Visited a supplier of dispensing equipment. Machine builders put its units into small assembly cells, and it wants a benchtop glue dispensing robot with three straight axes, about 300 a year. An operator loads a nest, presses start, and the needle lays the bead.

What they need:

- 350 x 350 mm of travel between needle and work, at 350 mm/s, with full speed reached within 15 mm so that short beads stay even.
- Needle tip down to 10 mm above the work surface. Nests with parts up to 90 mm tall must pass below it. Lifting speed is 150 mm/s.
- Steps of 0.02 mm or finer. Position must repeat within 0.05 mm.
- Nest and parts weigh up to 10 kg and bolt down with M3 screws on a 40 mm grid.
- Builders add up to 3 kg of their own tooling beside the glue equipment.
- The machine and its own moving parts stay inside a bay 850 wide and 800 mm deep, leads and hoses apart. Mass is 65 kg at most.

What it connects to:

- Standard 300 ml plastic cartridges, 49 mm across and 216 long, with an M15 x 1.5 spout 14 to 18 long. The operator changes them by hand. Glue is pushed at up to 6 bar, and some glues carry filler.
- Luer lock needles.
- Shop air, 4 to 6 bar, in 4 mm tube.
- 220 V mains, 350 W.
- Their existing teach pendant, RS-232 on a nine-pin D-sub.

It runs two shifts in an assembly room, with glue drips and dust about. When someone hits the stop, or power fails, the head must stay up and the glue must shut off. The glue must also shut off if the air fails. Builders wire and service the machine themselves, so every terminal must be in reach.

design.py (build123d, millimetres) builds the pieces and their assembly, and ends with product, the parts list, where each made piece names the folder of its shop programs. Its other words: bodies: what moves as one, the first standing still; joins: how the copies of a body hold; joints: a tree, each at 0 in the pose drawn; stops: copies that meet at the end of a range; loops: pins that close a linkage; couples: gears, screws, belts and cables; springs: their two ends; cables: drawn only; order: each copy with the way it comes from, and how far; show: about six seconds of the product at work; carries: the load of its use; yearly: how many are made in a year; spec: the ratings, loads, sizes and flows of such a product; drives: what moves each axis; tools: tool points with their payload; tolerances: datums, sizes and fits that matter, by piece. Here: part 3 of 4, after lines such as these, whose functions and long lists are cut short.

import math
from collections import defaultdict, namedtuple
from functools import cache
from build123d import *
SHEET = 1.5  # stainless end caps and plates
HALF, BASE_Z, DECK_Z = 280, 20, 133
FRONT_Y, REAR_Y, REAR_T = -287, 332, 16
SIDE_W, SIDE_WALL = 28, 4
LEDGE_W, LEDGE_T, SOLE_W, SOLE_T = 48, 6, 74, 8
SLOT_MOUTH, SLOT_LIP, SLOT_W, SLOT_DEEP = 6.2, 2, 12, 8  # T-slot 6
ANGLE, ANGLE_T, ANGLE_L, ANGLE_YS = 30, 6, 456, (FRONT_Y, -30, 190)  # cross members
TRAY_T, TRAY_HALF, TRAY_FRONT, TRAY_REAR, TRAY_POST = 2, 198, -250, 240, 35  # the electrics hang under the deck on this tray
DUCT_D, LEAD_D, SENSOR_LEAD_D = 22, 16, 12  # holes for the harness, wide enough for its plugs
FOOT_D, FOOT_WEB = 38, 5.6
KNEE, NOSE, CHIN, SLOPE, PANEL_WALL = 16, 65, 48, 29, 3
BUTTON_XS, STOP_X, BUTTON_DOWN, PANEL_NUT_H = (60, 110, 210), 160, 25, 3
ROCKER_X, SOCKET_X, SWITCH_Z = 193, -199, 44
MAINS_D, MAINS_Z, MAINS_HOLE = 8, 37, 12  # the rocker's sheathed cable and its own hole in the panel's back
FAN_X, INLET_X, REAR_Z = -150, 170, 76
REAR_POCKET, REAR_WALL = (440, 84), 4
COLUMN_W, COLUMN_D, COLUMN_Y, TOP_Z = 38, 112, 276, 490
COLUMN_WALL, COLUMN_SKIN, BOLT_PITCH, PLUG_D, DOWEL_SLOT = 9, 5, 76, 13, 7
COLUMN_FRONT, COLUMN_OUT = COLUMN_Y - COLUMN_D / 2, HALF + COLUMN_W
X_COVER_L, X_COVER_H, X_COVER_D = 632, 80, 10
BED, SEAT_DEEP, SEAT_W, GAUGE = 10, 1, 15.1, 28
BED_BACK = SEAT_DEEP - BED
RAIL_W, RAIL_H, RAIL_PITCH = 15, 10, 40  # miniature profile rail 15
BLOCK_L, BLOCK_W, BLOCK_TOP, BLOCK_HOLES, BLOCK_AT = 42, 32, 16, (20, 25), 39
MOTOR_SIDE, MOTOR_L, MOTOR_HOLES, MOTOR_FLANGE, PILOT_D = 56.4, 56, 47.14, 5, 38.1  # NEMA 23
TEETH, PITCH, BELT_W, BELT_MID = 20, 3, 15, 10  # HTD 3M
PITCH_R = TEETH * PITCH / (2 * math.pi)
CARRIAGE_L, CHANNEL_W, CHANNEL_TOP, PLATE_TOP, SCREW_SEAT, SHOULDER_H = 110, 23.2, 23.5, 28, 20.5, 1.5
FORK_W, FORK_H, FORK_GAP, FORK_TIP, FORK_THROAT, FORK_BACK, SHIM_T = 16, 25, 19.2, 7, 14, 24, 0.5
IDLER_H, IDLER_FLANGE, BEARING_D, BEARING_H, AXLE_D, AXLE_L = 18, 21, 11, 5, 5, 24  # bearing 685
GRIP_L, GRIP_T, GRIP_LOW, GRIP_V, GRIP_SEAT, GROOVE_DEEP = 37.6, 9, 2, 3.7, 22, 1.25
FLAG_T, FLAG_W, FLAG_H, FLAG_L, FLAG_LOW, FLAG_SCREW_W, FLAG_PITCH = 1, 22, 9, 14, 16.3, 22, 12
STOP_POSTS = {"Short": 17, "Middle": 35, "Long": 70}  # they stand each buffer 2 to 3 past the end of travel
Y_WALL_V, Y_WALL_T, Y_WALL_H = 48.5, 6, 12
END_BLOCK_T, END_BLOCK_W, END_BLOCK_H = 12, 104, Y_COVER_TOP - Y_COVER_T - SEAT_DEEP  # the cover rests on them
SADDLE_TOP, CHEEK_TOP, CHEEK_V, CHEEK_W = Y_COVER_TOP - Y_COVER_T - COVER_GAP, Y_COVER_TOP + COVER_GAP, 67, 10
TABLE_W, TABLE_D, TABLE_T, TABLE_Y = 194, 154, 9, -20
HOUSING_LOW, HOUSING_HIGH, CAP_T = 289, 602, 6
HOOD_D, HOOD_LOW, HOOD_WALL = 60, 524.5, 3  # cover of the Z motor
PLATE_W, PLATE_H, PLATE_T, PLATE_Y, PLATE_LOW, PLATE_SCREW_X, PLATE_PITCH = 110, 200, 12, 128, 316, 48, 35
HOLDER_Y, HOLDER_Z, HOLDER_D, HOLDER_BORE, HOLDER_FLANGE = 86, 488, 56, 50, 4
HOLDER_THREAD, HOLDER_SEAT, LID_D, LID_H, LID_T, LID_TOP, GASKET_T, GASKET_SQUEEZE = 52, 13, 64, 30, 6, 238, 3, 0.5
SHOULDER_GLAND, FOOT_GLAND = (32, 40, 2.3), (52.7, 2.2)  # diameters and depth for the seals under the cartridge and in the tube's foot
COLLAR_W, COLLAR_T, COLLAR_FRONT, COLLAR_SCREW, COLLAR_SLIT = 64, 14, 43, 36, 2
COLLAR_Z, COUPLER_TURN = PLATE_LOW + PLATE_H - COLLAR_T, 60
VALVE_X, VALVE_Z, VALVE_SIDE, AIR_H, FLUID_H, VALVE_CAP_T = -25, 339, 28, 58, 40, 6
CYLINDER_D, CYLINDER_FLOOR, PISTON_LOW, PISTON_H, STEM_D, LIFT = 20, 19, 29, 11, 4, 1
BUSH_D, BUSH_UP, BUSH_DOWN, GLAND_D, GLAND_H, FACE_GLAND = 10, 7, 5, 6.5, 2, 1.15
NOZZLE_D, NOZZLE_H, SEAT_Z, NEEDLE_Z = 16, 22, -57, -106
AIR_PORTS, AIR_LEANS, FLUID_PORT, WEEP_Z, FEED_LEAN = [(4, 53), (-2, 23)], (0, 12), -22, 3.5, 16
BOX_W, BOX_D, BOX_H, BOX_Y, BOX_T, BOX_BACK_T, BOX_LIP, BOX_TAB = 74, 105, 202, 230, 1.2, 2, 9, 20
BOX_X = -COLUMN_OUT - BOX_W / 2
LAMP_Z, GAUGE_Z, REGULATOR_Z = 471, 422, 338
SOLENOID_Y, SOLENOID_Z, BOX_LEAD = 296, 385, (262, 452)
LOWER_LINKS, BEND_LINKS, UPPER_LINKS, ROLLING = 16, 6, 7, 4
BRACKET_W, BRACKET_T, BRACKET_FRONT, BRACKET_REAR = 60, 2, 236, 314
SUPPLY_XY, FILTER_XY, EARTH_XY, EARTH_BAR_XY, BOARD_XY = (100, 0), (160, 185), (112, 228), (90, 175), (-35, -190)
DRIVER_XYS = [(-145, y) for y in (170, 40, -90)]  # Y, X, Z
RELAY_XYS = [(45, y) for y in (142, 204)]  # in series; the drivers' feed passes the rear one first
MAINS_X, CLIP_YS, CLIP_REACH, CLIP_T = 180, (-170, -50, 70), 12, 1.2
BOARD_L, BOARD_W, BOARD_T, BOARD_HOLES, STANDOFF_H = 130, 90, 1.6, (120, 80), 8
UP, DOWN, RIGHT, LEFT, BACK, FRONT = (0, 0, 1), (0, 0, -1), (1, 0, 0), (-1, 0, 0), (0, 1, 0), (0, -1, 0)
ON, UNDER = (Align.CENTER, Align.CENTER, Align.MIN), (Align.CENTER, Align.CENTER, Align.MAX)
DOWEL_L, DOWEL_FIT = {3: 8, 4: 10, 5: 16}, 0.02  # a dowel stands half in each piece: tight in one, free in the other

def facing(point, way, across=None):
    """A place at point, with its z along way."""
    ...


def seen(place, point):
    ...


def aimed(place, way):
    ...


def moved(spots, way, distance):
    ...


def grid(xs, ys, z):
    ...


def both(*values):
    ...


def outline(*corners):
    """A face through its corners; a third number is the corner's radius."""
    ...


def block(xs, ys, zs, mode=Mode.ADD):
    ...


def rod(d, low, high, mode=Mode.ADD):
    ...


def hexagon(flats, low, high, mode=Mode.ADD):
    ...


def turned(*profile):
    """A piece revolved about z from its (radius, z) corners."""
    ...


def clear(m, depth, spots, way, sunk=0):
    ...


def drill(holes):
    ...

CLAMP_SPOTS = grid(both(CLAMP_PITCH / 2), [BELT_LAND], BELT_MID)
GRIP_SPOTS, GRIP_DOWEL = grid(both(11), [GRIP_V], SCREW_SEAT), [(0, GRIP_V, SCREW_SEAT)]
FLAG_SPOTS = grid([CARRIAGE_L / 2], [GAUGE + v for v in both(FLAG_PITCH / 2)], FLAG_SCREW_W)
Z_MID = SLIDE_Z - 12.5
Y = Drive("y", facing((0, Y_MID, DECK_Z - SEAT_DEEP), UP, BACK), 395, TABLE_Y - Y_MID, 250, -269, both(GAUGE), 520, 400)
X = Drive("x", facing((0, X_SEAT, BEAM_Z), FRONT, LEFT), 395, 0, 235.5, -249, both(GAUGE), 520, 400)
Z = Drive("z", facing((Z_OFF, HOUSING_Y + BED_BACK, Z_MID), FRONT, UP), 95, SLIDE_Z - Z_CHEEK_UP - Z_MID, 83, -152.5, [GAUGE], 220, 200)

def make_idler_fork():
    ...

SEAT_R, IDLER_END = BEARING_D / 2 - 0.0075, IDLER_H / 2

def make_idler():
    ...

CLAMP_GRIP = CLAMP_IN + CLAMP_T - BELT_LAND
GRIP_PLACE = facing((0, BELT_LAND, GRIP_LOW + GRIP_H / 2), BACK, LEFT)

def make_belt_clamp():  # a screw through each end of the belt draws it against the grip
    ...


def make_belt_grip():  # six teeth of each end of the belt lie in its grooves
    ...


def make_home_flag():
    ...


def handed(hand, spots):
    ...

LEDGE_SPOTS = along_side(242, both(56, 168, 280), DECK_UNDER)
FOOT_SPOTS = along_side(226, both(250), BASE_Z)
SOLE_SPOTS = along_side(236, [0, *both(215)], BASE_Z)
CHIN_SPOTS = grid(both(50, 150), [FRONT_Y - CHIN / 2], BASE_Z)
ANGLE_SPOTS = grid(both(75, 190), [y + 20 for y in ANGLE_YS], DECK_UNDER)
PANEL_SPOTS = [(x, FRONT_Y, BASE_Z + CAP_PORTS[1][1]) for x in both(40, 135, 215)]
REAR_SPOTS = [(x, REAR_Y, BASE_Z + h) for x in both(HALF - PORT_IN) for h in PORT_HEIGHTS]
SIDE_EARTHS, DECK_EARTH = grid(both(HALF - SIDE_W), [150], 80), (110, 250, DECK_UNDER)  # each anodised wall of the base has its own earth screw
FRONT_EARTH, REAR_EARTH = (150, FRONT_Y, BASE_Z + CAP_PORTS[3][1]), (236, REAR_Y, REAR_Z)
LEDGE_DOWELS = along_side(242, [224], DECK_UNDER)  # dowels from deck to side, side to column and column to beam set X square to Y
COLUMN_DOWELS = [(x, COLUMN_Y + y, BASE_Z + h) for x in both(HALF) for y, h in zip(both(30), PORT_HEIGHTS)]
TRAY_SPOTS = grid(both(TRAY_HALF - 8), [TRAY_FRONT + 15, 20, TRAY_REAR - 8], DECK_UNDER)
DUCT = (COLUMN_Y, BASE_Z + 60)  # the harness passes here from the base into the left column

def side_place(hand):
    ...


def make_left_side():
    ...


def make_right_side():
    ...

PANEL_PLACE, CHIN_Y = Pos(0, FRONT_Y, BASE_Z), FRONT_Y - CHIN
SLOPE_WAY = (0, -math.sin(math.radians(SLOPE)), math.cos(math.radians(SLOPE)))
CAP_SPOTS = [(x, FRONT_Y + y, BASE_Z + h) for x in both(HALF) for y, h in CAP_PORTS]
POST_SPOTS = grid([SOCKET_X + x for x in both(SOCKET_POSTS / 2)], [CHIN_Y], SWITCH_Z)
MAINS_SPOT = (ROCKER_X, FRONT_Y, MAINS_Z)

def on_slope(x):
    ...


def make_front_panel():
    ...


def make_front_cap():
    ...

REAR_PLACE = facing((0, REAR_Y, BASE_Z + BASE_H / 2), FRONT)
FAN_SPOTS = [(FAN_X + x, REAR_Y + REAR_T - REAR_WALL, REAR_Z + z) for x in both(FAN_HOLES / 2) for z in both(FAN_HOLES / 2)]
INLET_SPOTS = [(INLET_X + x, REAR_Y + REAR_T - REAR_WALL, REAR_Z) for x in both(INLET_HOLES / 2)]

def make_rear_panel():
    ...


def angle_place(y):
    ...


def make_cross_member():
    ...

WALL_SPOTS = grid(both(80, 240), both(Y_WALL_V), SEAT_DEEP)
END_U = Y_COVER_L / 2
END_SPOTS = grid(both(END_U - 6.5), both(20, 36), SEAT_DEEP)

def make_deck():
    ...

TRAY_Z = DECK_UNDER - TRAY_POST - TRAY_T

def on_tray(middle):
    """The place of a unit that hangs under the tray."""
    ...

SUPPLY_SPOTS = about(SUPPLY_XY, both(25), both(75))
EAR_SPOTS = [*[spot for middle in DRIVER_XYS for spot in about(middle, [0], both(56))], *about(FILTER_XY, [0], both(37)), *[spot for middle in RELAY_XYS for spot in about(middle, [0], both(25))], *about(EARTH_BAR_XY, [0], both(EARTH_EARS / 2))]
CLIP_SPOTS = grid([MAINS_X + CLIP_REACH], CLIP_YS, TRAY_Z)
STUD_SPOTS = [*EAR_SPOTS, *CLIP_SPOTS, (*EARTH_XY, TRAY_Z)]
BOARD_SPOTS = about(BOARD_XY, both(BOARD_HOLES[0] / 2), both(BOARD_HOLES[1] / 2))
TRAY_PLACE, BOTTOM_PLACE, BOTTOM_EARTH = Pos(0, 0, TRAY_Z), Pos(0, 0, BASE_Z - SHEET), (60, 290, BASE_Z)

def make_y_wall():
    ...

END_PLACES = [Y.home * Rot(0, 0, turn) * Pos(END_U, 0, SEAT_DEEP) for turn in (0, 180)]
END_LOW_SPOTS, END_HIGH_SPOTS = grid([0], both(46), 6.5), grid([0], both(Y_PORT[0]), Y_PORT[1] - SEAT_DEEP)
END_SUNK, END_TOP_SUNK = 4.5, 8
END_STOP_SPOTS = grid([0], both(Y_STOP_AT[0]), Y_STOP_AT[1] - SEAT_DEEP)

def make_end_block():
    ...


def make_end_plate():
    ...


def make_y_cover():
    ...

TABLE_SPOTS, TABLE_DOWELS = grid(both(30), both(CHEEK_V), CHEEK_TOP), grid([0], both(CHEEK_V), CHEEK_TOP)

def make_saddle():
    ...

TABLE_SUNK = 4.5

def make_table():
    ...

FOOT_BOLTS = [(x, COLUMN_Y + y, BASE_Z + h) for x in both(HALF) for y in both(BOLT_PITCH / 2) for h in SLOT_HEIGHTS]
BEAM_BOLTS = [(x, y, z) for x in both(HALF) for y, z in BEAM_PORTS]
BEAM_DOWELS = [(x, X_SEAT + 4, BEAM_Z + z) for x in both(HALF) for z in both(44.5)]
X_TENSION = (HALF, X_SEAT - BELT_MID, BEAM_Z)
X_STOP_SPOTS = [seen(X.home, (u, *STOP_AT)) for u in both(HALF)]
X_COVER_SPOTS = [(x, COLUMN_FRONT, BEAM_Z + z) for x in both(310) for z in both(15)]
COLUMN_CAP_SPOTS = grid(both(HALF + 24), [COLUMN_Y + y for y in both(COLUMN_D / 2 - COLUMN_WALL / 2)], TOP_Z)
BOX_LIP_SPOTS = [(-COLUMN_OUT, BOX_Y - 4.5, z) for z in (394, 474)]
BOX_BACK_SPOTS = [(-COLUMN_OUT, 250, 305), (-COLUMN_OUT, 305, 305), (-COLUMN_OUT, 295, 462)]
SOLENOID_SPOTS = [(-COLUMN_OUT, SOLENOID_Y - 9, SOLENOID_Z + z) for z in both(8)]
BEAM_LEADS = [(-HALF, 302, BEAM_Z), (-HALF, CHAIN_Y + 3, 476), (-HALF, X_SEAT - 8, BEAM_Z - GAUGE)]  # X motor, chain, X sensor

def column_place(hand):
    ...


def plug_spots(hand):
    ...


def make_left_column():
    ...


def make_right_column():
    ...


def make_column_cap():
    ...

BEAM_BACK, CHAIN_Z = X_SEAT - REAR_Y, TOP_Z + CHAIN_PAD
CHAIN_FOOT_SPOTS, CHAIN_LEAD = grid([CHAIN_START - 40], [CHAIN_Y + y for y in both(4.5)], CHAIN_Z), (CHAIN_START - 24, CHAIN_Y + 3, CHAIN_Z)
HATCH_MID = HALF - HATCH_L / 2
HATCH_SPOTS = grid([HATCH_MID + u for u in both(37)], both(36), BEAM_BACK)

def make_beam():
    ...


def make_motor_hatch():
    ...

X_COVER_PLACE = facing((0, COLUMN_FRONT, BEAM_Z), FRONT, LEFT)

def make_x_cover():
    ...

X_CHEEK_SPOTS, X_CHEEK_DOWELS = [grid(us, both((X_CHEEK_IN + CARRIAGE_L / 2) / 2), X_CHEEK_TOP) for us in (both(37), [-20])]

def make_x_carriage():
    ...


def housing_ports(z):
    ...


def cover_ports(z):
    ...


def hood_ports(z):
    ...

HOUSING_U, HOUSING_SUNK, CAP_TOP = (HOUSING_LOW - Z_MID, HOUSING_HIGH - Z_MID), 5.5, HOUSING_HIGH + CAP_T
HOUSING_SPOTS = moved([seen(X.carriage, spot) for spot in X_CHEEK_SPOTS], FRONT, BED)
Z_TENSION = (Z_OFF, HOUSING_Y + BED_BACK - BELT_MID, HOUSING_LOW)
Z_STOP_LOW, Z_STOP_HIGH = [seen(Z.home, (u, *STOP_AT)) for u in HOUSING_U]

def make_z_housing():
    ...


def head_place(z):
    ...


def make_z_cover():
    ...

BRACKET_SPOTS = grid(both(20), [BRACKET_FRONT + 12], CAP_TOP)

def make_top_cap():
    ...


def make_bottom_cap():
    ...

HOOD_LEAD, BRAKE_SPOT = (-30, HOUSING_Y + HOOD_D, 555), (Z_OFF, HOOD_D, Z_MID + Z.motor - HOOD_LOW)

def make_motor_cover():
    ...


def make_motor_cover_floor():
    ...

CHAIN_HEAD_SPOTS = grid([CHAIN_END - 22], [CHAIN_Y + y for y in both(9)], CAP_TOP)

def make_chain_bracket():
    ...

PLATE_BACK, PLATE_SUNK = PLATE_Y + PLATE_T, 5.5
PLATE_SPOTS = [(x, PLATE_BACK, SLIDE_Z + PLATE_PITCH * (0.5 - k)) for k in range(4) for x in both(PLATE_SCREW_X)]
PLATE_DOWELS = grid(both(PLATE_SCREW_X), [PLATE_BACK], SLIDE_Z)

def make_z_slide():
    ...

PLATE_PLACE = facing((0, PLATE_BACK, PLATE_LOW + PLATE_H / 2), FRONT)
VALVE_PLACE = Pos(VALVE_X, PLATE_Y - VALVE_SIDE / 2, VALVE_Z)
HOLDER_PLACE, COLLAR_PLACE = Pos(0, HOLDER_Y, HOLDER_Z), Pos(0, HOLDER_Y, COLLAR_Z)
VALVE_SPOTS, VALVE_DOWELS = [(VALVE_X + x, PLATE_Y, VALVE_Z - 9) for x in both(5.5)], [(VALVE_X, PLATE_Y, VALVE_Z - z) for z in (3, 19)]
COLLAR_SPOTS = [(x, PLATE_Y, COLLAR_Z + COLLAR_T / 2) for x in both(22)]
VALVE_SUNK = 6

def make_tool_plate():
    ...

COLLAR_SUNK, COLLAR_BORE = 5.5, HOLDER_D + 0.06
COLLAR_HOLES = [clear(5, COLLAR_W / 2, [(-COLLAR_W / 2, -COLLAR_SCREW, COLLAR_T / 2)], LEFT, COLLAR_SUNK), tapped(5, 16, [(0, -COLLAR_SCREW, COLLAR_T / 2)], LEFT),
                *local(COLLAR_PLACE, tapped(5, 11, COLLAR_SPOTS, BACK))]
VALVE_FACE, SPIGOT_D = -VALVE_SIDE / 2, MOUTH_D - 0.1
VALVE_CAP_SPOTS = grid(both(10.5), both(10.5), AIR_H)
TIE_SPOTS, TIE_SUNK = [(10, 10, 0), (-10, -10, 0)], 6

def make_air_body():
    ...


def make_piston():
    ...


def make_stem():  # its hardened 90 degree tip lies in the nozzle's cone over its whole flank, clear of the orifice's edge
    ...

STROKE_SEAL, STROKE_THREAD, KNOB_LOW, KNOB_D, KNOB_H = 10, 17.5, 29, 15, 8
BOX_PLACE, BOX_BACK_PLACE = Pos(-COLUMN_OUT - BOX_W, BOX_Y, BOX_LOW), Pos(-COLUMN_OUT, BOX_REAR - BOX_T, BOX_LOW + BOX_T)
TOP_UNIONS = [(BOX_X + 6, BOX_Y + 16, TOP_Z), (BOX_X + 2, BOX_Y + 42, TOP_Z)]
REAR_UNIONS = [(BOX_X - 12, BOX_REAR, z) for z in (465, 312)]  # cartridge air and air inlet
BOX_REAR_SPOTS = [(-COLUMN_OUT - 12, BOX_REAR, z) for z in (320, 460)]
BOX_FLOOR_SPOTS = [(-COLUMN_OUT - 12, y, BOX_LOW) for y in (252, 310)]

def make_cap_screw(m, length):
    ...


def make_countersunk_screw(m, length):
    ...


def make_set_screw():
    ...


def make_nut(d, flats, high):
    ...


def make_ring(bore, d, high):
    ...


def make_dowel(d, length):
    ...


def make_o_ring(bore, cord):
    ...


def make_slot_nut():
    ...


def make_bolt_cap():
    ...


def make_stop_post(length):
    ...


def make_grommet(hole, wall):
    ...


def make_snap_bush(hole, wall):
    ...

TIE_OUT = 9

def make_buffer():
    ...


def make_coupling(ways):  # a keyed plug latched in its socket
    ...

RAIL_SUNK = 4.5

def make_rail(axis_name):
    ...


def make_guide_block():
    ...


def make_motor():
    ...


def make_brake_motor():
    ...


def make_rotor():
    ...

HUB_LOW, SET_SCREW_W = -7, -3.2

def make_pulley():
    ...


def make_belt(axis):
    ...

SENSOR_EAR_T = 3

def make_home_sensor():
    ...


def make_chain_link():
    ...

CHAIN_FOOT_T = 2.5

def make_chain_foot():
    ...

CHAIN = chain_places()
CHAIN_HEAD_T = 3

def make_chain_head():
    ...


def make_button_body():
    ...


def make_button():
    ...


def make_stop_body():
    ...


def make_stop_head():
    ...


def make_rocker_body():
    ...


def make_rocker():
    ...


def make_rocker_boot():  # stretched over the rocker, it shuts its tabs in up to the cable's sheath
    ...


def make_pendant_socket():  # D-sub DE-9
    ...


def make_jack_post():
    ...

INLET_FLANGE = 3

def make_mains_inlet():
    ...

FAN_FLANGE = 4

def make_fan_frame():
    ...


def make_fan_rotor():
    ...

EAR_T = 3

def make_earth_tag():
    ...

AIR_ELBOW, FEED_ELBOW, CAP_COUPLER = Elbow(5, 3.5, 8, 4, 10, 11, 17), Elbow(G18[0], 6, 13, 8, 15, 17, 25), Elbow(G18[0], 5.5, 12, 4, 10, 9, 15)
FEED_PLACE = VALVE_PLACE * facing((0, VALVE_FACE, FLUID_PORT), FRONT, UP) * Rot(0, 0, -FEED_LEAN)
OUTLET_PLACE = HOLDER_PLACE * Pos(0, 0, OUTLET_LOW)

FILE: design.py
LUER_L, LUER_DEEP = 25, 7.8


def make_luer_adapter():  # Luer lock, 6 % cone
    return turned((3, 0), (4.5, 0), (4.5, -3), (6, -5), (6, -19), (4.8, -LUER_L), (3.9, -LUER_L), (3.9, -16), (2.2, -16), (1.98, -23.5), (1, -23.5), (1, -LUER_DEEP), (3, -LUER_DEEP))


def make_needle_hub():
    return turned((2.15, -17.7), (3.6, -17.7), (3.6, -19), (2.9, -19), (2.6, -25), (1.2, -30), (0.4, -30), (0.4, -25.5), (1.92, -25.5))


def make_needle():
    return turned((0.25, -25.5), (0.4, -25.5), (0.4, NEEDLE_Z + FLUID_H + NOZZLE_H), (0.25, NEEDLE_Z + FLUID_H + NOZZLE_H))


@cache
def make_union():
    with BuildPart() as union:
        hexagon(14, 0, 4)
        revolve(Plane.XZ * outline((0, -13), (5, -13), (5, -8), (6, -8), (6, 0), (5, 0), (5, 13), (0, 13)), Axis.Z)
        Hole(2)
        rod(7, 9, 13, Mode.SUBTRACT)
    return union.part


@cache
def make_union_collar():
    return turned((2, 9), (3.5, 9), (3.5, 14.5), (5.5, 14.5), (5.5, 16.5), (2, 16.5))


def make_lamp():
    return turned((0, -12), (4, -12), (4, 0), (5, 0), (4.5, 1.5), (0, 1.5))


def make_lamp_lens():
    return turned((0, 1.5), (3, 1.5), (3, 4, 2), (0, 4))


def make_gauge_case():
    return turned((0, -40), (5, -40), (5, -24), (20, -24), (20, 0), (23.5, 0), (23.5, 5, 2.5), (18.5, 5), (18.5, -2), (0, -2))


def make_gauge_window():
    return turned((0, 3), (18.5, 3), (18.5, 4), (0, 4))


def make_gauge_dial():
    with BuildPart() as dial:
        rod(37, -2, 0)
        Hole(1)
        for k in range(21):
            with Locations(Rot(0, 0, 225 - 13.5 * k) * Pos(17.5, 0, 0)):
                Box(2 if k % 2 else 3.5, 0.5, 0.3, align=(Align.MAX, Align.CENTER, Align.MAX), mode=Mode.SUBTRACT)
    return dial.part


def make_gauge_pointer():
    with BuildPart() as pointer:
        rod(2, -2, 0)
        rod(4, 0, 2)
        extrude(Plane.XY.offset(1).rotated((0, 0, 225)) * outline((-10, -1.1), (14, -0.3), (14, 0.3), (-10, 1.1)), 0.5)
    return pointer.part


def make_regulator():
    with BuildPart() as regulator:
        rod(30, -BOX_T, 8)
        rod(22, 8, 24)
        block(both(20), both(20), (-46, -BOX_T))
        with Locations(*[facing((x, 0, -34), BACK) for x in both(10)], facing((0, 0, -24), FRONT)):  # outlet, gauge port and inlet
            Cylinder(5, 32, align=ON)
        with Locations(*[(x, -30, 0) for x in both(4.8)]):  # the inlet's Y branch
            rod(10, -46, -18)
    return regulator.part


def make_regulator_knob():
    with BuildPart() as knob:
        revolve(Plane.XZ * outline((0, 24), (11, 24), (11, 8), (14, 8), (13.2, 33, 2), (9.5, 33), (9.5, 32.3), (0, 32.3)), Axis.Z)
        with PolarLocations(14.6, 16):
            rod(2.8, 13, 34, Mode.SUBTRACT)
    return knob.part


def make_regulator_nut():
    return turned((15, 0), (20, 0), (20, 6, 1.5), (15, 6))


SOLENOID_T = 18


def make_solenoid_valve():  # with its coil, three elbows and two silencers
    with BuildPart() as valve:
        block((-35, 42), both(13.5), (0, SOLENOID_T))
        block((42, 68), both(13), (0, 22))
        for x, way in ((-9.5, BACK), (9.5, BACK), (0, FRONT)):
            with Locations((x, way[1] * 13.5, 9)):
                Cylinder(5, 24, rotation=(90, 0, 0))
            with Locations((x, way[1] * 22, 4)):
                Cylinder(4.8, 20, align=ON)
        with Locations(*[facing((x, -13.5, 9), FRONT) for x in both(16)]):
            Cone(5.5, 4, 12, align=ON)
        drill([clear(3, SOLENOID_T, grid(both(8), [-9], SOLENOID_T), UP)])
    return valve.part


# ---------------------------------------------------------------- putting it together

AT, BODIES, JOINS = defaultdict(list), defaultdict(list, frame=[]), []


def copies(name, body, *places):
    AT[name] += places
    names = [f"{name}-{k + 1}" for k in range(len(AT[name]) - len(places), len(AT[name]))]
    BODIES[body] += names
    return names


def unit(body, place, *names):
    return [copies(name, body, place)[0] for name in names]


def step(names, way, travel=60):
    return {"put": names, "from": way, "travel": travel}


def put(name, body, places, way, travel=60):
    return step(copies(name, body, *(places if isinstance(places, list) else [places])), way, travel)


def laid(names, how="threaded"):
    return {"put": names, "in_place": how}


def group(name, steps, way, travel):
    return [{"group": name, "steps": steps}, step([f"@{name}"], way, travel)]


def screws(name, body, spots, way, grip=0, travel=45, place=Location()):
    """Screws whose heads stand grip above the spots."""
    return put(name, body, [place * facing(spot, way) for spot in moved(spots, way, grip)], aimed(place, way), travel)


def end_stops(size, body, spots, way, out):
    """Buffers on their posts: each comes in from the open side, and is screwed home along way."""
    path = [tuple(Vector(way) * 8), tuple(Vector(out) * 60)]
    return [{"put": copies(name, body, *[facing(spot, way) for spot in moved(spots, way, high)]), "path": path} for name, high in ((f"{size} stop post", 0), ("Buffer", STOP_POSTS[size]))]


def earth_steps(place, fastener):
    """A toothed washer bites through the coat; the tag lies on it, its barrel along x."""
    out = aimed(place, UP)
    return [put("Lock washer", "frame", place, out), put("Earth tag", "frame", place * Pos(0, 0, WASHER_T), out), put(fastener, "frame", place * Pos(0, 0, EARTH_STACK), out)]


def at_rest(names):
    JOINS.extend([part, host, "press"] for host, part in zip(names, names[1:]))
    return names


def joined(step, how, host):
    JOINS.extend([name, host, how] for name in step["put"])
    return step


def dowels(d, body, spots, way, host, place=Location()):
    """Dowels, pressed into the host by half their length."""
    return joined(screws(f"Dowel {d}", body, spots, way, -DOWEL_L[d] / 2, 25, place), "press", host)


def couplings(body, *places):
    """Plugs and sockets that hang in their cables, each as (ways, place)"""
    return [put(f"Coupling {ways}", body, place, UP, 120) for ways, place in places]


def motor_name(axis):
    return "Brake motor" if axis is Z else "Motor"


# Each belt is drawn up to 35 N a span. Screws and nuts of motors, rails, carriages and the head go in with medium thread lock.
def drive_steps(axis, fixed, moving):
    """Motor, idler, belt, rails and guide blocks of an axis, on its bed."""
    home, name, big = axis.home, axis.name, axis.name.upper()
    out, under, along = aimed(home, UP), aimed(home, DOWN), aimed(home, RIGHT)
    shaft = home * Pos(axis.motor, 0, 0) * Rot(0, 0, math.degrees((axis.motor - axis.pose - PITCH / 2) / PITCH_R) % (360 / TEETH) + 90)
    motor = [step(copies(motor_name(axis), fixed, home * Pos(axis.motor, 0, BED_BACK)) + copies(f"{motor_name(axis)} rotor", f"{name} pulley", shaft * Pos(0, 0, BED_BACK)), out),
             put("Pulley", f"{name} pulley", shaft, out),
             screws("Pulley screw, thread lock", f"{name} pulley", [(3.5, 0, SET_SCREW_W)], RIGHT, 4, 30, shaft), screws("Pulley screw, thread lock", f"{name} pulley", [(0, 4, SET_SCREW_W)], BACK, 4, 30, shaft)]
    middle = home * Pos(axis.idler, 0, BELT_MID)
    wheel = [put("Idler", f"{name} idler", middle, out)]
    for low, way in ((IDLER_END - BEARING_H, out), (-IDLER_END, under)):
        if way is under:
            wheel.append(put("Bearing spacer", fixed, middle * Pos(0, 0, BEARING_H - IDLER_END), under))
        wheel.append(step(copies("Bearing inner ring", fixed, middle * Pos(0, 0, low)) + copies("Bearing outer ring", f"{name} idler", middle * Pos(0, 0, low)), way))
        JOINS.append([wheel[-1]["put"][1], wheel[0]["put"][0], "press"])
    fork = [put("Idler fork", fixed, middle, out), *group(f"{name} idler wheel", wheel, along, 40),
            put("Shim", fixed, [middle * Pos(0, 0, low) for low in (IDLER_END, -IDLER_END - SHIM_T)], along, 30), put("Idler axle", fixed, middle * Pos(0, 0, -AXLE_L / 2), out)]
    JOINS.append([fork[-1]["put"][0], fork[0]["put"][0], "press"])
    # The belt is threaded through the fork and screwed into its grip on the bench; with the fork slack it goes over the pulley
    across, grip = aimed(home, BACK), put("Belt grip", moving, axis.carriage * GRIP_PLACE, out)
    loop = [*fork, laid(copies(f"{big} belt", fixed, home)), grip, dowels(3, moving, GRIP_DOWEL, UP, grip["put"][0], axis.carriage),
            put("Belt clamp", moving, axis.carriage, across, 20), screws("Screw M3x12", moving, CLAMP_SPOTS, BACK, CLAMP_GRIP, place=axis.carriage)]
    rails = put("Short rail" if axis is Z else "Long rail", fixed, [home * Pos(0, v, 0) for v in axis.rails], out)
    blocks = [put("Guide block", moving, [axis.carriage * Pos(way * BLOCK_AT, v, 0) for v in axis.rails], aimed(home, (way, 0, 0)), axis.rail_length / 2 + BLOCK_L - way * axis.pose) for way in (-1, 1)]
    return [*group(f"{name} motor", motor, under, 130), screws("Screw M5x12", fixed, axis.motor_spots, DOWN, BED + MOTOR_FLANGE, 90, home), *group(f"{name} belt", loop, out, 60),
            rails, screws("Screw M3x12", fixed, axis.rail_spots, UP, RAIL_H - RAIL_SUNK, place=home), *blocks]


def tension_nut(axis, body, wall):
    """The tension screw draws the idler's fork toward the wall at u; this nut then clamps the wall against the screw's head."""
    return put("Tension nut", body, axis.home * facing((wall, 0, BELT_MID), RIGHT), aimed(axis.home, UP))


def carriage_steps(axis, fixed, moving):
    """The screws of a carriage, its flag and its home sensor."""
    out = aimed(axis.home, UP)
    return [screws("Screw M3x8", moving, axis.block_spots(SCREW_SEAT), UP, place=axis.carriage), screws("Grip screw, thread lock", moving, GRIP_SPOTS, UP, GRIP_SEAT - SCREW_SEAT, place=axis.carriage),
            put("Home flag", moving, axis.carriage * Pos(CARRIAGE_L / 2, GAUGE, FLAG_LOW), out), screws("Screw M3x6", moving, FLAG_SPOTS, RIGHT, FLAG_T, 20, axis.carriage),
            put("Home sensor", fixed, axis.home * Pos(*axis.sensor), out), screws("Screw M3x8", fixed, axis.sensor_spots, UP, SENSOR_EAR_T, place=axis.home)]


def base_steps():
    steps = [put("Deck", "frame", Y.home, UP), put("Cross member", "frame", [angle_place(y) for y in ANGLE_YS], DOWN), screws("Screw M4x12", "frame", ANGLE_SPOTS, DOWN, ANGLE_T),
             *group("front", front_steps(), FRONT, 60), screws("Screw M4x12", "frame", PANEL_SPOTS, BACK, ANGLE_T)]
    for name, way in (("Left side", LEFT), ("Right side", RIGHT)):
        pinned = [put(name, "frame", side_place(way[0]), way), dowels(4, "frame", handed(way[0], LEDGE_DOWELS), UP, f"{name}-1"), dowels(5, "frame", handed(way[0], COLUMN_DOWELS), way, f"{name}-1")]
        steps += [{"group": name.lower(), "steps": pinned}, {"put": [f"@{name.lower()}"], "path": [(0, 0, -10), (90 * way[0], 0, 0)]}]
    steps.append(screws("Screw M4x12", "frame", LEDGE_SPOTS, DOWN, LEDGE_T, 120))
    for bolt in FOOT_BOLTS:
        hand = math.copysign(1, bolt[0])
        steps.append(put("Slot nut", "frame", facing((hand * (HALF - SLOT_LIP), *bolt[1:]), (hand, 0, 0)), BACK, 120))
    return steps


def table_steps():
    steps = [*drive_steps(Y, "frame", "table"), put("Y wall", "frame", [Y.home * Pos(0, v, SEAT_DEEP) for v in both(Y_WALL_V)], UP), screws("Screw M3x16", "frame", WALL_SPOTS, DOWN, BED, 130, Y.home),
             *group("saddle", [put("Saddle", "table", Y.carriage, UP), dowels(4, "table", TABLE_DOWELS, UP, "Saddle-1", Y.carriage)], UP, 60),
             *carriage_steps(Y, "frame", "table"), put("End block", "frame", END_PLACES, UP), screws("Screw M4x25", "frame", END_SPOTS, UP, END_BLOCK_H - END_TOP_SUNK, place=Y.home),
             tension_nut(Y, "frame", END_BLOCK_T - END_U), screws("Screw M4x20", "frame", [(END_SUNK - END_U, 0, BELT_MID)], LEFT, place=Y.home)]
    for end in END_PLACES:
        steps += end_stops("Middle", "frame", [seen(end, spot) for spot in moved(END_STOP_SPOTS, LEFT, END_BLOCK_T)], aimed(end, LEFT), UP)
    steps.append(put("Y cover", "frame", Y.home, UP))
    for end in END_PLACES:
        steps += [put("End plate", "frame", end * Plane.YZ.location, UP), screws("Button screw M4x8", "frame", END_LOW_SPOTS, RIGHT, SHEET, place=end),
                  screws("Button screw M3x8", "frame", END_HIGH_SPOTS, RIGHT, SHEET, place=end)]
    return [*steps, put("Table", "table", Y.carriage * Pos(0, 0, CHEEK_TOP), UP), screws("Screw M4x12", "table", TABLE_SPOTS, UP, TABLE_T - TABLE_SUNK, place=Y.carriage)]


ROCKER_PLACE, SOCKET_PLACE = facing((ROCKER_X, CHIN_Y, SWITCH_Z), FRONT), facing((SOCKET_X, CHIN_Y, SWITCH_Z), FRONT)
BUTTON_PLACES, STOP_PLACE = [facing(on_slope(x), SLOPE_WAY) for x in BUTTON_XS], facing(on_slope(STOP_X), SLOPE_WAY)
FAN_PLACE, INLET_PLACE = facing((FAN_X, REAR_Y + REAR_T - REAR_WALL, REAR_Z), FRONT), facing((INLET_X, REAR_Y + REAR_T, REAR_Z), BACK, LEFT)

def front_steps():
    behind = {"path": [tuple(Vector(SLOPE_WAY) * -34), (0, 60, 0)]}
    nut = Pos(0, 0, -PANEL_WALL - PANEL_NUT_H)
    front = [put("Front panel", "frame", PANEL_PLACE, FRONT)]
    for place in BUTTON_PLACES:
        front += [step(unit("frame", place, "Button body", "Button"), SLOPE_WAY), {"put": copies("Button nut", "frame", place * nut), **behind}]
    front += [step(unit("frame", STOP_PLACE, "Stop body", "Stop head"), SLOPE_WAY), {"put": copies("Stop nut", "frame", STOP_PLACE * nut), **behind},
              screws("Mains grommet", "frame", [MAINS_SPOT], BACK, -PANEL_WALL), put("Rocker boot", "frame", ROCKER_PLACE, RIGHT, 110), step(unit("frame", ROCKER_PLACE, "Rocker body", "Rocker"), FRONT),
              put("Pendant socket", "frame", SOCKET_PLACE, FRONT), screws("Jack post", "frame", POST_SPOTS, FRONT, 1)]
    JOINS.extend([["Rocker body-1", "Front panel-1", "snap"], ["Rocker boot-1", "Rocker body-1", "press"]])
    return front


WASHER_T, EARTH_STACK = 0.5, 1.3  # the washer, and washer and tag
EARTH_PLACES = [facing(FRONT_EARTH, BACK, LEFT), facing(SIDE_EARTHS[0], RIGHT), facing(SIDE_EARTHS[1], LEFT), facing(DECK_EARTH, DOWN, LEFT), facing(REAR_EARTH, FRONT, LEFT)]
COLUMN_EARTH = facing(moved(BOX_BACK_SPOTS, LEFT, BOX_BACK_T)[2], LEFT, FRONT)


def panel_steps():
    steps = []
    for way, x in ((LEFT, -HALF - SHEET), (RIGHT, HALF)):
        steps += [put("Front cap", "frame", Pos(x, FRONT_Y, BASE_Z) * Plane.YZ.location, way), screws("Button screw M3x8", "frame", handed(way[0], CAP_SPOTS), way, SHEET)]
    rear = [put("Rear panel", "frame", REAR_PLACE, BACK), step(unit("frame", FAN_PLACE, "Fan frame", "Fan rotor"), FRONT),
            *[{"put": copies("Nut M4", "frame", facing(spot, FRONT)), "path": [(0, -10, 0), (math.copysign(15, spot[0] - FAN_X), 0, 0), (0, -40, 0)]} for spot in moved(FAN_SPOTS, FRONT, FAN_FLANGE)],
            screws("Button screw M4x12", "frame", FAN_SPOTS, BACK, REAR_WALL), put("Mains inlet", "frame", INLET_PLACE, BACK), screws("Countersunk screw M3x8", "frame", INLET_SPOTS, BACK, REAR_WALL + INLET_FLANGE),
            *earth_steps(EARTH_PLACES[-1], "Button screw M4x6")]
    steps += [*group("rear", rear, BACK, 60), screws("Screw M5x25", "frame", REAR_SPOTS, BACK, REAR_T)]
    for place in EARTH_PLACES[:-1]:
        steps += earth_steps(place, "Button screw M4x6")
    return steps


BOARD_PLACE, BOTTOM_TAG = facing((*BOARD_XY, TRAY_Z - STANDOFF_H), DOWN, LEFT), Pos(*BOTTOM_EARTH)


def tray_steps():
    """The tray is wired on the bench, then hung under the deck; every lead to the frame is put on from below."""
    tray = [put("Tray", "frame", TRAY_PLACE, UP), joined(put("Clinch stud", "frame", [facing(spot, DOWN) for spot in moved(STUD_SPOTS, UP, TRAY_T)], UP), "press", "Tray-1"),
            joined(screws("Standoff", "frame", BOARD_SPOTS, UP, -STANDOFF_H), "press", "Tray-1"), step(unit("frame", on_tray(SUPPLY_XY), "Power supply", "Supply terminals"), DOWN),
            screws("Button screw M4x6", "frame", SUPPLY_SPOTS, UP, TRAY_T), put("Stepper driver", "frame", [on_tray(middle) for middle in DRIVER_XYS], DOWN),
            step(unit("frame", on_tray(FILTER_XY), "Mains filter", "Filter terminals"), DOWN), put("Stop relay", "frame", [on_tray(middle) for middle in RELAY_XYS], DOWN), put("Earth bar", "frame", on_tray(EARTH_BAR_XY), DOWN),
            screws("Nut M4", "frame", EAR_SPOTS, DOWN, EAR_T), put("Cable clip", "frame", [on_tray((MAINS_X, y)) for y in CLIP_YS], DOWN), screws("Nut M4", "frame", CLIP_SPOTS, DOWN, 2 * CLIP_T),
            *earth_steps(on_tray(EARTH_XY), "Nut M4"), put("Motion board", "frame", BOARD_PLACE, DOWN), screws("Screw M3x6", "frame", BOARD_SPOTS, DOWN, STANDOFF_H + BOARD_T)]
    return [screws("Tray post", "frame", TRAY_SPOTS, DOWN), *group("tray", tray, DOWN, 80), screws("Button screw M4x8", "frame", TRAY_SPOTS, DOWN, TRAY_POST + TRAY_T),
            put("Foot", "frame", [Pos(*spot) for spot in FOOT_SPOTS], DOWN), screws("Screw M6x12", "frame", FOOT_SPOTS, DOWN, FOOT_WEB)]


def bottom_steps():
    cover = [put("Bottom cover", "frame", BOTTOM_PLACE, UP), joined(put("Clinch stud", "frame", BOTTOM_TAG * Pos(0, 0, -SHEET), DOWN), "press", "Bottom cover-1"), *earth_steps(BOTTOM_TAG, "Nut M4")]
    return [*group("bottom cover", cover, DOWN, 30), screws("Button screw M4x8", "frame", SOLE_SPOTS + CHIN_SPOTS, DOWN, SHEET)]


# The harness parts in the left column, under its cap, and in the Z motor's cover: bridge, chain and head are wired as units
X_MOTOR_PLUG, X_SENSOR_PLUG, CHAIN_MOTOR_PLUG, CHAIN_SENSOR_PLUG = Pos(-306, BEAM_LEADS[0][1], 410), facing((-299, 260, 476), FRONT), Pos(-307, 288, 440), Pos(-305, 313, 450)
Z_MOTOR_PLUG, Z_SENSOR_PLUG = facing((4, 240, 592), RIGHT, UP), facing((-39, 234, 569), FRONT)


def bridge_steps():
    carriage = [put("X carriage", "head", X.carriage, FRONT), dowels(4, "head", X_CHEEK_DOWELS, UP, "X carriage-1", X.carriage)]
    beam = [put("Beam", "frame", X.home, UP), *[dowels(5, "frame", handed(way[0], BEAM_DOWELS), way, "Beam-1") for way in (LEFT, RIGHT)], *drive_steps(X, "frame", "head"),
            *group("x carriage", carriage, FRONT, 60), *carriage_steps(X, "frame", "head"),
            put("Motor hatch", "frame", X.home * Pos(HATCH_MID, 0, BEAM_BACK - SHEET), BACK), screws("Button screw M3x6", "frame", HATCH_SPOTS, DOWN, SHEET, place=X.home)]
    sleeves = {"put": copies("Lead sleeve", "frame", *[facing(spot, LEFT) for spot in BEAM_LEADS[:2]]), "path": [(-13, 0, 0), (0, 0, 80)]}
    duct = {"put": copies("Duct sleeve", "frame", facing((-HALF - COLUMN_WALL, *DUCT), RIGHT)), "path": [(100, 0, 0), (0, 0, -100)]}
    # The beam goes endwise onto the left column, its leads straight through their holes; the right column follows
    steps = [put("Left column", "frame", column_place(-1), LEFT), screws("Screw M6x16", "frame", handed(-1, FOOT_BOLTS), LEFT, COLUMN_WALL, 60),
             joined(duct, "snap", "Left column-1"),
             *group("beam", beam, RIGHT, 60), joined(sleeves, "snap", "Left column-1"), screws("Screw M6x20", "frame", handed(-1, BEAM_BOLTS), LEFT, COLUMN_WALL, 60), put("Right column", "frame", column_place(1), RIGHT),
             screws("Screw M6x16", "frame", handed(1, FOOT_BOLTS), RIGHT, COLUMN_WALL, 60), screws("Screw M6x20", "frame", handed(1, BEAM_BOLTS), RIGHT, COLUMN_WALL, 60),
             *couplings("frame", (3, X_SENSOR_PLUG), (4, X_MOTOR_PLUG), (6, CHAIN_MOTOR_PLUG), (3, CHAIN_SENSOR_PLUG)),
             tension_nut(X, "frame", -HALF), screws("Screw M4x25", "frame", [X_TENSION], RIGHT, COLUMN_WALL, 70)]
    for way, plugs in ((LEFT, plug_spots(-1)[:4]), (RIGHT, plug_spots(1))):
        steps += [*end_stops("Short", "frame", handed(way[0], X_STOP_SPOTS), (-way[0], 0, 0), FRONT), joined(screws("Bolt cap", "frame", plugs, way), "snap", "Left column-1" if way is LEFT else "Right column-1")]
    return [*steps, put("Column cap", "frame", [Pos(x, COLUMN_Y, TOP_Z) * Rot(0, 0, 180 * (x < 0)) for x in both(HALF + COLUMN_W / 2)], UP), screws("Button screw M3x8", "frame", COLUMN_CAP_SPOTS, UP, SHEET),
            put("X cover", "frame", X_COVER_PLACE, FRONT), screws("Button screw M4x16", "frame", X_COVER_SPOTS, FRONT, X_COVER_D)]


def lift_steps():
    slide = [put("Z slide", "slide", Z.carriage, FRONT), dowels(4, "slide", PLATE_DOWELS, FRONT, "Z slide-1")]
    hood = [put("Motor cover", "head", head_place(HOOD_LOW), UP), put("Motor cover floor", "head", head_place(HOOD_LOW - SHEET), DOWN), screws("Button screw M3x8", "head", hood_ports(HOOD_LOW), DOWN, SHEET),
            screws("Motor grommet", "head", [HOOD_LEAD], BACK, -HOOD_WALL)]
    return [put("Z housing", "head", Z.home, FRONT), screws("Screw M5x12", "head", HOUSING_SPOTS, FRONT, -HOUSING_SUNK), *drive_steps(Z, "head", "slide"),
            *group("z slide", slide, FRONT, 60), *carriage_steps(Z, "head", "slide"),
            put("Bottom cap", "head", head_place(HOUSING_LOW - CAP_T), DOWN), screws("Button screw M4x12", "head", housing_ports(HOUSING_LOW), DOWN, CAP_T),
            tension_nut(Z, "head", HOUSING_LOW - Z_MID), screws("Button screw M4x20", "head", [Z_TENSION], DOWN, CAP_T),
            *group("motor cover", hood, BACK, 130), *couplings("head", (6, Z_MOTOR_PLUG), (3, Z_SENSOR_PLUG)), put("Top cap", "head", head_place(HOUSING_HIGH), UP), screws("Button screw M4x12", "head", housing_ports(CAP_TOP), UP),
            *end_stops("Long", "head", [Z_STOP_LOW], UP, FRONT), *end_stops("Short", "head", [Z_STOP_HIGH], DOWN, FRONT),
            put("Z cover", "head", head_place(HOUSING_LOW), FRONT), screws("Button screw M3x12", "head", cover_ports(HOUSING_LOW), DOWN, CAP_T), screws("Button screw M3x12", "head", cover_ports(CAP_TOP) + hood_ports(CAP_TOP), UP)]


FIRST_PIN, LAST_PIN = LOWER_LINKS - ROLLING, LOWER_LINKS + BEND_LINKS + ROLLING


def link_body(k):
    return "frame" if k < FIRST_PIN else f"link {min(k, LAST_PIN)}"


def chain_steps():
    links = [laid(copies("Chain link", link_body(k), place), "opened") for k, place in enumerate(CHAIN[:-1])]
    JOINS.extend([f"Chain link-{k}", f"Chain link-{k + 1}", "linked"] for k in range(LAST_PIN + 1, len(links)))
    return [put("Chain foot", "frame", CHAIN[0], UP), screws("Button screw M4x8", "frame", CHAIN_FOOT_SPOTS, UP, CHAIN_FOOT_T),
            joined(screws("Lead sleeve", "frame", [CHAIN_LEAD], UP, CHAIN_FOOT_T - COLUMN_WALL), "snap", "Beam-1"), *links, laid(copies("Chain head", "head", CHAIN[-1]), "opened"),
            put("Chain bracket", "head", head_place(CAP_TOP), UP), screws("Button screw M4x8", "head", BRACKET_SPOTS, UP, BRACKET_T), screws("Button screw M4x10", "head", CHAIN_HEAD_SPOTS, UP, BRACKET_T),
            {"put": copies("Nut M4", "head", *[facing(spot, DOWN) for spot in moved(CHAIN_HEAD_SPOTS, DOWN, CHAIN_HEAD_T)]), "path": [(0, 0, -8), (-40, 0, 0)]}]


AIR_PLACES = [VALVE_PLACE * facing((x, VALVE_FACE, z), FRONT, UP) * Rot(0, 0, lean) for (x, z), lean in zip(AIR_PORTS, AIR_LEANS)]
TIE_PLACE = facing((-COLLAR_W / 2 - TIE_OUT, 114, COLLAR_Z + COLLAR_T / 2), (0, -0.6, -0.8))  # bundles the two air lines
COUPLER_PLACE = HOLDER_PLACE * Pos(0, 0, LID_TOP) * Rot(0, 0, COUPLER_TURN)
COUPLER_PLUG_PLACE = COUPLER_PLACE * facing((0, 0, CAP_COUPLER.axis), RIGHT)


def in_valve(z):
    return VALVE_PLACE * Pos(0, 0, z)


def valve_steps():
    stroke, tip = PISTON_LOW + PISTON_H + LIFT, in_valve(-FLUID_H - NOZZLE_H)
    piston = [put("Piston", "stem", in_valve(PISTON_LOW), UP), put("Piston seal", "stem", in_valve(PISTON_LOW + PISTON_H / 2), UP), put("Stem", "stem", VALVE_PLACE, DOWN)]
    air = [put("Air body", "slide", VALVE_PLACE, UP), put("Stem seal", "slide", in_valve(BUSH_UP + GLAND_H / 2), DOWN)]
    screw = [put("Stroke screw", "slide", in_valve(stroke), UP), put("Lock nut", "slide", in_valve(AIR_H + VALVE_CAP_T), DOWN), put("Stroke screw seal", "slide", in_valve(stroke + STROKE_SEAL), DOWN)]
    JOINS.append(["Stem-1", "Piston-1", "glue"])  # the stem is screwed in with thread lock
    JOINS.append(["Needle hub-1", "Luer adapter-1", "press"])  # it wedges on the Luer cone
    return [put("Fluid body", "slide", VALVE_PLACE, UP), put("Stem seal", "slide", in_valve(-BUSH_DOWN - GLAND_H / 2), UP), put("Guide bush", "slide", VALVE_PLACE, UP), *group("air body", air, UP, 30),
            screws("Screw M3x40", "slide", TIE_SPOTS, DOWN, FLUID_H - TIE_SUNK, 60, VALVE_PLACE), put("Nozzle seal", "slide", in_valve(FACE_GLAND / 2 - FLUID_H), DOWN), put("Nozzle", "slide", in_valve(-FLUID_H), DOWN),
            *group("piston", piston, UP, 130), put("Valve spring", "slide", in_valve(PISTON_LOW + PISTON_H), UP), put("Cap seal", "slide", in_valve(AIR_H - FACE_GLAND / 2), UP), put("Valve cap", "slide", in_valve(AIR_H), UP),
            screws("Button screw M3x12", "slide", VALVE_CAP_SPOTS, UP, VALVE_CAP_T, place=VALVE_PLACE), *group("stroke screw", screw, UP, 40), put("Air elbow", "slide", AIR_PLACES, FRONT),
            put("Feed elbow", "slide", FEED_PLACE, FRONT), put("Tip seal", "slide", tip * Pos(0, 0, 0.4 - LUER_DEEP), DOWN), put("Luer adapter", "slide", tip, DOWN), step(unit("slide", tip, "Needle hub", "Needle"), DOWN)]


def head_steps():
    head = [put("Tool plate", "slide", PLATE_PLACE, FRONT), dowels(3, "slide", VALVE_DOWELS, FRONT, "Tool plate-1"),
            *group("valve", valve_steps(), FRONT, 40), screws("Screw M4x12", "slide", VALVE_SPOTS, BACK, PLATE_T - VALVE_SUNK),
            put("Holder clamp", "slide", COLLAR_PLACE, FRONT), screws("Screw M5x16", "slide", COLLAR_SPOTS, BACK, PLATE_T - PLATE_SUNK)]
    bottom = [put("Holder bottom", "slide", HOLDER_PLACE, DOWN), put("Foot seal", "slide", HOLDER_PLACE * Pos(0, 0, HOLDER_FLANGE + 1.1), UP),
              put("Shoulder seal", "slide", HOLDER_PLACE * Pos(0, 0, HOLDER_SEAT - SHOULDER_GLAND[2] / 2), UP)]
    holder = [put("Holder tube", "slide", HOLDER_PLACE * Pos(0, 0, HOLDER_FLANGE), UP), *group("holder bottom", bottom, DOWN, 30)]
    lid = [put("Holder cap", "slide", HOLDER_PLACE * Pos(0, 0, LID_TOP), UP), put("Cap gasket", "slide", HOLDER_PLACE * Pos(0, 0, LID_TOP - LID_T), DOWN),
           step(at_rest(unit("slide", COUPLER_PLACE, "Cap coupler", "Coupler button")) + copies("Coupler plug", "slide", COUPLER_PLUG_PLACE), UP)]
    JOINS.extend([["Holder tube-1", "Holder clamp-1", "clamp"], ["Cable tie-1", "Holder clamp-1", "glue"]])
    JOINS.extend(["Feed tube-1", fitting, "press"] for fitting in ("Feed elbow-1", "Outlet nut-1"))  # the hose is bowed and pushed in, and the fittings' collets grip it and let it go
    return [*group("head", head, FRONT, 60), screws("Screw M5x16", "slide", PLATE_SPOTS[:4], FRONT, PLATE_T - PLATE_SUNK), *group("holder", holder, UP, 60),
            screws("Screw M5x40", "slide", COLLAR_HOLES[0].spots, LEFT, -COLLAR_SUNK, 60, COLLAR_PLACE),
            step(unit("slide", HOLDER_PLACE, "Cartridge", "Cartridge plunger"), UP, 260), *group("holder cap", lid, UP, 50),
            step(unit("slide", HOLDER_PLACE, "Outlet cone", "Outlet nut"), DOWN, 30), laid(copies("Feed tube", "slide", OUTLET_PLACE)), put("Cable tie", "slide", TIE_PLACE, LEFT)]


LAMP_PLACE, GAUGE_PLACE, REGULATOR_PLACE = [facing((BOX_X, BOX_Y, z), FRONT) for z in (LAMP_Z, GAUGE_Z, REGULATOR_Z)]
SOLENOID_PLACE = facing((-COLUMN_OUT - BOX_BACK_T, SOLENOID_Y, SOLENOID_Z), LEFT, UP)
UNION_PLACES = [facing(spot, UP) for spot in TOP_UNIONS] + [facing(spot, BACK) for spot in REAR_UNIONS]


def air_box_steps():
    def from_inside(place, back, *names):
        return {"put": at_rest(unit("frame", place, *names)), "path": [tuple(Vector(aimed(place, DOWN)) * back), (80, 0, 0)]}

    nut = Pos(0, 0, -BOX_T - PANEL_NUT_H)
    cover = [put("Air box", "frame", BOX_PLACE, LEFT), from_inside(REGULATOR_PLACE, 36, "Regulator", "Regulator knob"), put("Regulator nut", "frame", REGULATOR_PLACE, FRONT)]
    for place in UNION_PLACES:
        cover += [step(at_rest(unit("frame", place, "Union", "Union collar")), aimed(place, UP)), from_inside(place * nut, 13, "Union nut")]
    cover += [step(at_rest(unit("frame", GAUGE_PLACE, "Gauge window", "Gauge case", "Gauge dial", "Gauge pointer")), FRONT), from_inside(GAUGE_PLACE * nut, 42, "Gauge nut"),
              step(unit("frame", LAMP_PLACE, "Lamp", "Lamp lens"), FRONT), from_inside(LAMP_PLACE * nut, 12, "Lamp nut")]
    back = [put("Air box back", "frame", BOX_BACK_PLACE, LEFT), put("Box grommet", "frame", facing((-COLUMN_OUT, *BOX_LEAD), LEFT), LEFT),
            *[joined(screws("Clinch nut", "frame", spots, way, BOX_T + BOX_BACK_T, 20), "press", "Air box back-1") for spots, way in ((BOX_REAR_SPOTS, FRONT), (BOX_FLOOR_SPOTS, UP))]]
    return [*group("air box back", back, LEFT, 30), *earth_steps(COLUMN_EARTH, "Button screw M4x8"),
            screws("Button screw M4x8", "frame", BOX_BACK_SPOTS[:2], LEFT, BOX_BACK_T), screws("Button screw M3x8", "frame", BOX_LIP_SPOTS, LEFT, BOX_BACK_T),
            put("Solenoid valve", "frame", SOLENOID_PLACE, LEFT), screws("Screw M3x25", "frame", SOLENOID_SPOTS, LEFT, BOX_BACK_T + SOLENOID_T),
            *group("air box", cover, LEFT, 90), screws("Button screw M3x6", "frame", BOX_REAR_SPOTS, BACK), screws("Button screw M3x6", "frame", BOX_FLOOR_SPOTS, DOWN)]


ORDER = [*base_steps(), *table_steps(), *panel_steps(), *tray_steps(), *bridge_steps(), *lift_steps(), *chain_steps(), *head_steps(), *air_box_steps(), *bottom_steps(), put("Pendant plug", "frame", SOCKET_PLACE, FRONT)]

if __name__ == "__main__":
    assembly = Compound(children=[
        *[at * make_deck() for at in AT["Deck"]],  # Deck
        *[at * make_cross_member() for at in AT["Cross member"]],  # Cross member
        *[at * make_front_panel() for at in AT["Front panel"]],  # Front panel
        *[at * make_button_body() for at in AT["Button body"]],  # Button body
        *[at * make_button() for at in AT["Button"]],  # Button
        *[at * make_nut(19, 22, PANEL_NUT_H) for at in AT["Button nut"]],  # Button nut
        *[at * make_stop_body() for at in AT["Stop body"]],  # Stop body
        *[at * make_stop_head() for at in AT["Stop head"]],  # Stop head
        *[at * make_nut(16, 19, PANEL_NUT_H) for at in AT["Stop nut"]],  # Stop nut
        *[at * make_rocker_body() for at in AT["Rocker body"]],  # Rocker body
        *[at * make_rocker() for at in AT["Rocker"]],  # Rocker
        *[at * make_rocker_boot() for at in AT["Rocker boot"]],  # Rocker boot
        *[at * make_grommet(MAINS_HOLE, PANEL_WALL) for at in AT["Mains grommet"]],  # Mains grommet
        *[at * make_pendant_socket() for at in AT["Pendant socket"]],  # Pendant socket
        *[at * make_jack_post() for at in AT["Jack post"]],  # Jack post
        *[at * make_left_side() for at in AT["Left side"]],  # Left side
        *[at * make_right_side() for at in AT["Right side"]],  # Right side
        *[at * make_dowel(3, DOWEL_L[3]) for at in AT["Dowel 3"]],  # Dowel 3
        *[at * make_dowel(4, DOWEL_L[4]) for at in AT["Dowel 4"]],  # Dowel 4
        *[at * make_dowel(5, DOWEL_L[5]) for at in AT["Dowel 5"]],  # Dowel 5
        *[at * make_slot_nut() for at in AT["Slot nut"]],  # Slot nut
        *[at * make_motor() for at in AT["Motor"]],  # Motor
        *[at * make_rotor() for at in AT["Motor rotor"]],  # Motor rotor
        *[at * make_brake_motor() for at in AT["Brake motor"]],  # Brake motor
        *[at * make_rotor() for at in AT["Brake motor rotor"]],  # Brake motor rotor
        *[at * make_pulley() for at in AT["Pulley"]],  # Pulley
        *[at * make_set_screw() for at in AT["Pulley screw, thread lock"]],  # Pulley screw, thread lock
        *[at * make_idler() for at in AT["Idler"]],  # Idler
        *[at * make_ring(AXLE_D, 6.9, BEARING_H) for at in AT["Bearing inner ring"]],  # Bearing inner ring
        *[at * make_ring(7.3, BEARING_D, BEARING_H) for at in AT["Bearing outer ring"]],  # Bearing outer ring
        *[at * make_ring(AXLE_D, 7, IDLER_H - 2 * BEARING_H) for at in AT["Bearing spacer"]],  # Bearing spacer
        *[at * make_idler_fork() for at in AT["Idler fork"]],  # Idler fork
        *[at * make_ring(AXLE_D, 7, SHIM_T) for at in AT["Shim"]],  # Shim
        *[at * make_dowel(AXLE_D, AXLE_L) for at in AT["Idler axle"]],  # Idler axle
        *[at * make_rail("x") for at in AT["Long rail"]],  # Long rail
        *[at * make_guide_block() for at in AT["Guide block"]],  # Guide block
        *[at * make_belt(Y) for at in AT["Y belt"]],  # Y belt
        *[at * make_belt_grip() for at in AT["Belt grip"]],  # Belt grip
        *[at * make_belt_clamp() for at in AT["Belt clamp"]],  # Belt clamp
        *[at * make_y_wall() for at in AT["Y wall"]],  # Y wall
        *[at * make_saddle() for at in AT["Saddle"]],  # Saddle
        *[at * make_cap_screw(3, 8) for at in AT["Grip screw, thread lock"]],  # Grip screw, thread lock
        *[at * make_home_flag() for at in AT["Home flag"]],  # Home flag
        *[at * make_home_sensor() for at in AT["Home sensor"]],  # Home sensor
        *[at * make_end_block() for at in AT["End block"]],  # End block
        *[at * make_nut(4, 7, 2) for at in AT["Tension nut"]],  # Tension nut
        *[at * make_stop_post(STOP_POSTS["Middle"]) for at in AT["Middle stop post"]],  # Middle stop post
        *[at * make_buffer() for at in AT["Buffer"]],  # Buffer
        *[at * make_y_cover() for at in AT["Y cover"]],  # Y cover
        *[at * make_end_plate() for at in AT["End plate"]],  # End plate
        *[at * make_table() for at in AT["Table"]],  # Table
        *[at * make_front_cap() for at in AT["Front cap"]],  # Front cap
        *[at * make_rear_panel() for at in AT["Rear panel"]],  # Rear panel
        *[at * make_fan_frame() for at in AT["Fan frame"]],  # Fan frame
        *[at * make_fan_rotor() for at in AT["Fan rotor"]],  # Fan rotor
        *[at * make_nut(4, 7, 3.2) for at in AT["Nut M4"]],  # Nut M4
        *[at * make_mains_inlet() for at in AT["Mains inlet"]],  # Mains inlet
        *[at * make_countersunk_screw(3, 8) for at in AT["Countersunk screw M3x8"]],  # Countersunk screw M3x8
        *[at * make_ring(4.3, 8, 0.5) for at in AT["Lock washer"]],  # Lock washer
        *[at * make_earth_tag() for at in AT["Earth tag"]],  # Earth tag
        *[at * make_beam() for at in AT["Beam"]],  # Beam
        *[at * make_belt(X) for at in AT["X belt"]],  # X belt
        *[at * make_x_carriage() for at in AT["X carriage"]],  # X carriage
        *[at * make_motor_hatch() for at in AT["Motor hatch"]],  # Motor hatch
        *[at * make_left_column() for at in AT["Left column"]],  # Left column
        *[at * make_right_column() for at in AT["Right column"]],  # Right column
        *[at * make_snap_bush(LEAD_D, COLUMN_WALL) for at in AT["Lead sleeve"]],  # Lead sleeve
        *[at * make_snap_bush(DUCT_D, SIDE_W + COLUMN_WALL) for at in AT["Duct sleeve"]],  # Duct sleeve
        *[at * make_coupling(3) for at in AT["Coupling 3"]],  # Coupling 3
        *[at * make_coupling(4) for at in AT["Coupling 4"]],  # Coupling 4
        *[at * make_coupling(6) for at in AT["Coupling 6"]],  # Coupling 6
        *[at * make_stop_post(STOP_POSTS["Short"]) for at in AT["Short stop post"]],  # Short stop post
        *[at * make_bolt_cap() for at in AT["Bolt cap"]],  # Bolt cap
        *[at * make_column_cap() for at in AT["Column cap"]],  # Column cap
        *[at * make_x_cover() for at in AT["X cover"]],  # X cover
        *[at * make_z_slide() for at in AT["Z slide"]],  # Z slide
        *[at * make_motor_cover() for at in AT["Motor cover"]],  # Motor cover
        *[at * make_motor_cover_floor() for at in AT["Motor cover floor"]],  # Motor cover floor
        *[at * make_grommet(LEAD_D, HOOD_WALL) for at in AT["Motor grommet"]],  # Motor grommet
        *[at * make_z_housing() for at in AT["Z housing"]],  # Z housing
        *[at * make_rail("z") for at in AT["Short rail"]],  # Short rail
        *[at * make_belt(Z) for at in AT["Z belt"]],  # Z belt
        *[at * make_bottom_cap() for at in AT["Bottom cap"]],  # Bottom cap
        *[at * make_top_cap() for at in AT["Top cap"]],  # Top cap
        *[at * make_stop_post(STOP_POSTS["Long"]) for at in AT["Long stop post"]],  # Long stop post
        *[at * make_z_cover() for at in AT["Z cover"]],  # Z cover
        *[at * make_chain_link() for at in AT["Chain link"]],  # Chain link
        *[at * make_chain_foot() for at in AT["Chain foot"]],  # Chain foot
        *[at * make_chain_head() for at in AT["Chain head"]],  # Chain head
        *[at * make_chain_bracket() for at in AT["Chain bracket"]],  # Chain bracket
        *[at * make_tool_plate() for at in AT["Tool plate"]],  # Tool plate
        *[at * make_piston() for at in AT["Piston"]],  # Piston
        *[at * make_o_ring(17, 1.5) for at in AT["Piston seal"]],  # Piston seal
        *[at * make_stem() for at in AT["Stem"]],  # Stem
        *[at * make_air_body() for at in AT["Air body"]],  # Air body
        *[at * make_o_ring(4, 1.5) for at in AT["Stem seal"]],  # Stem seal
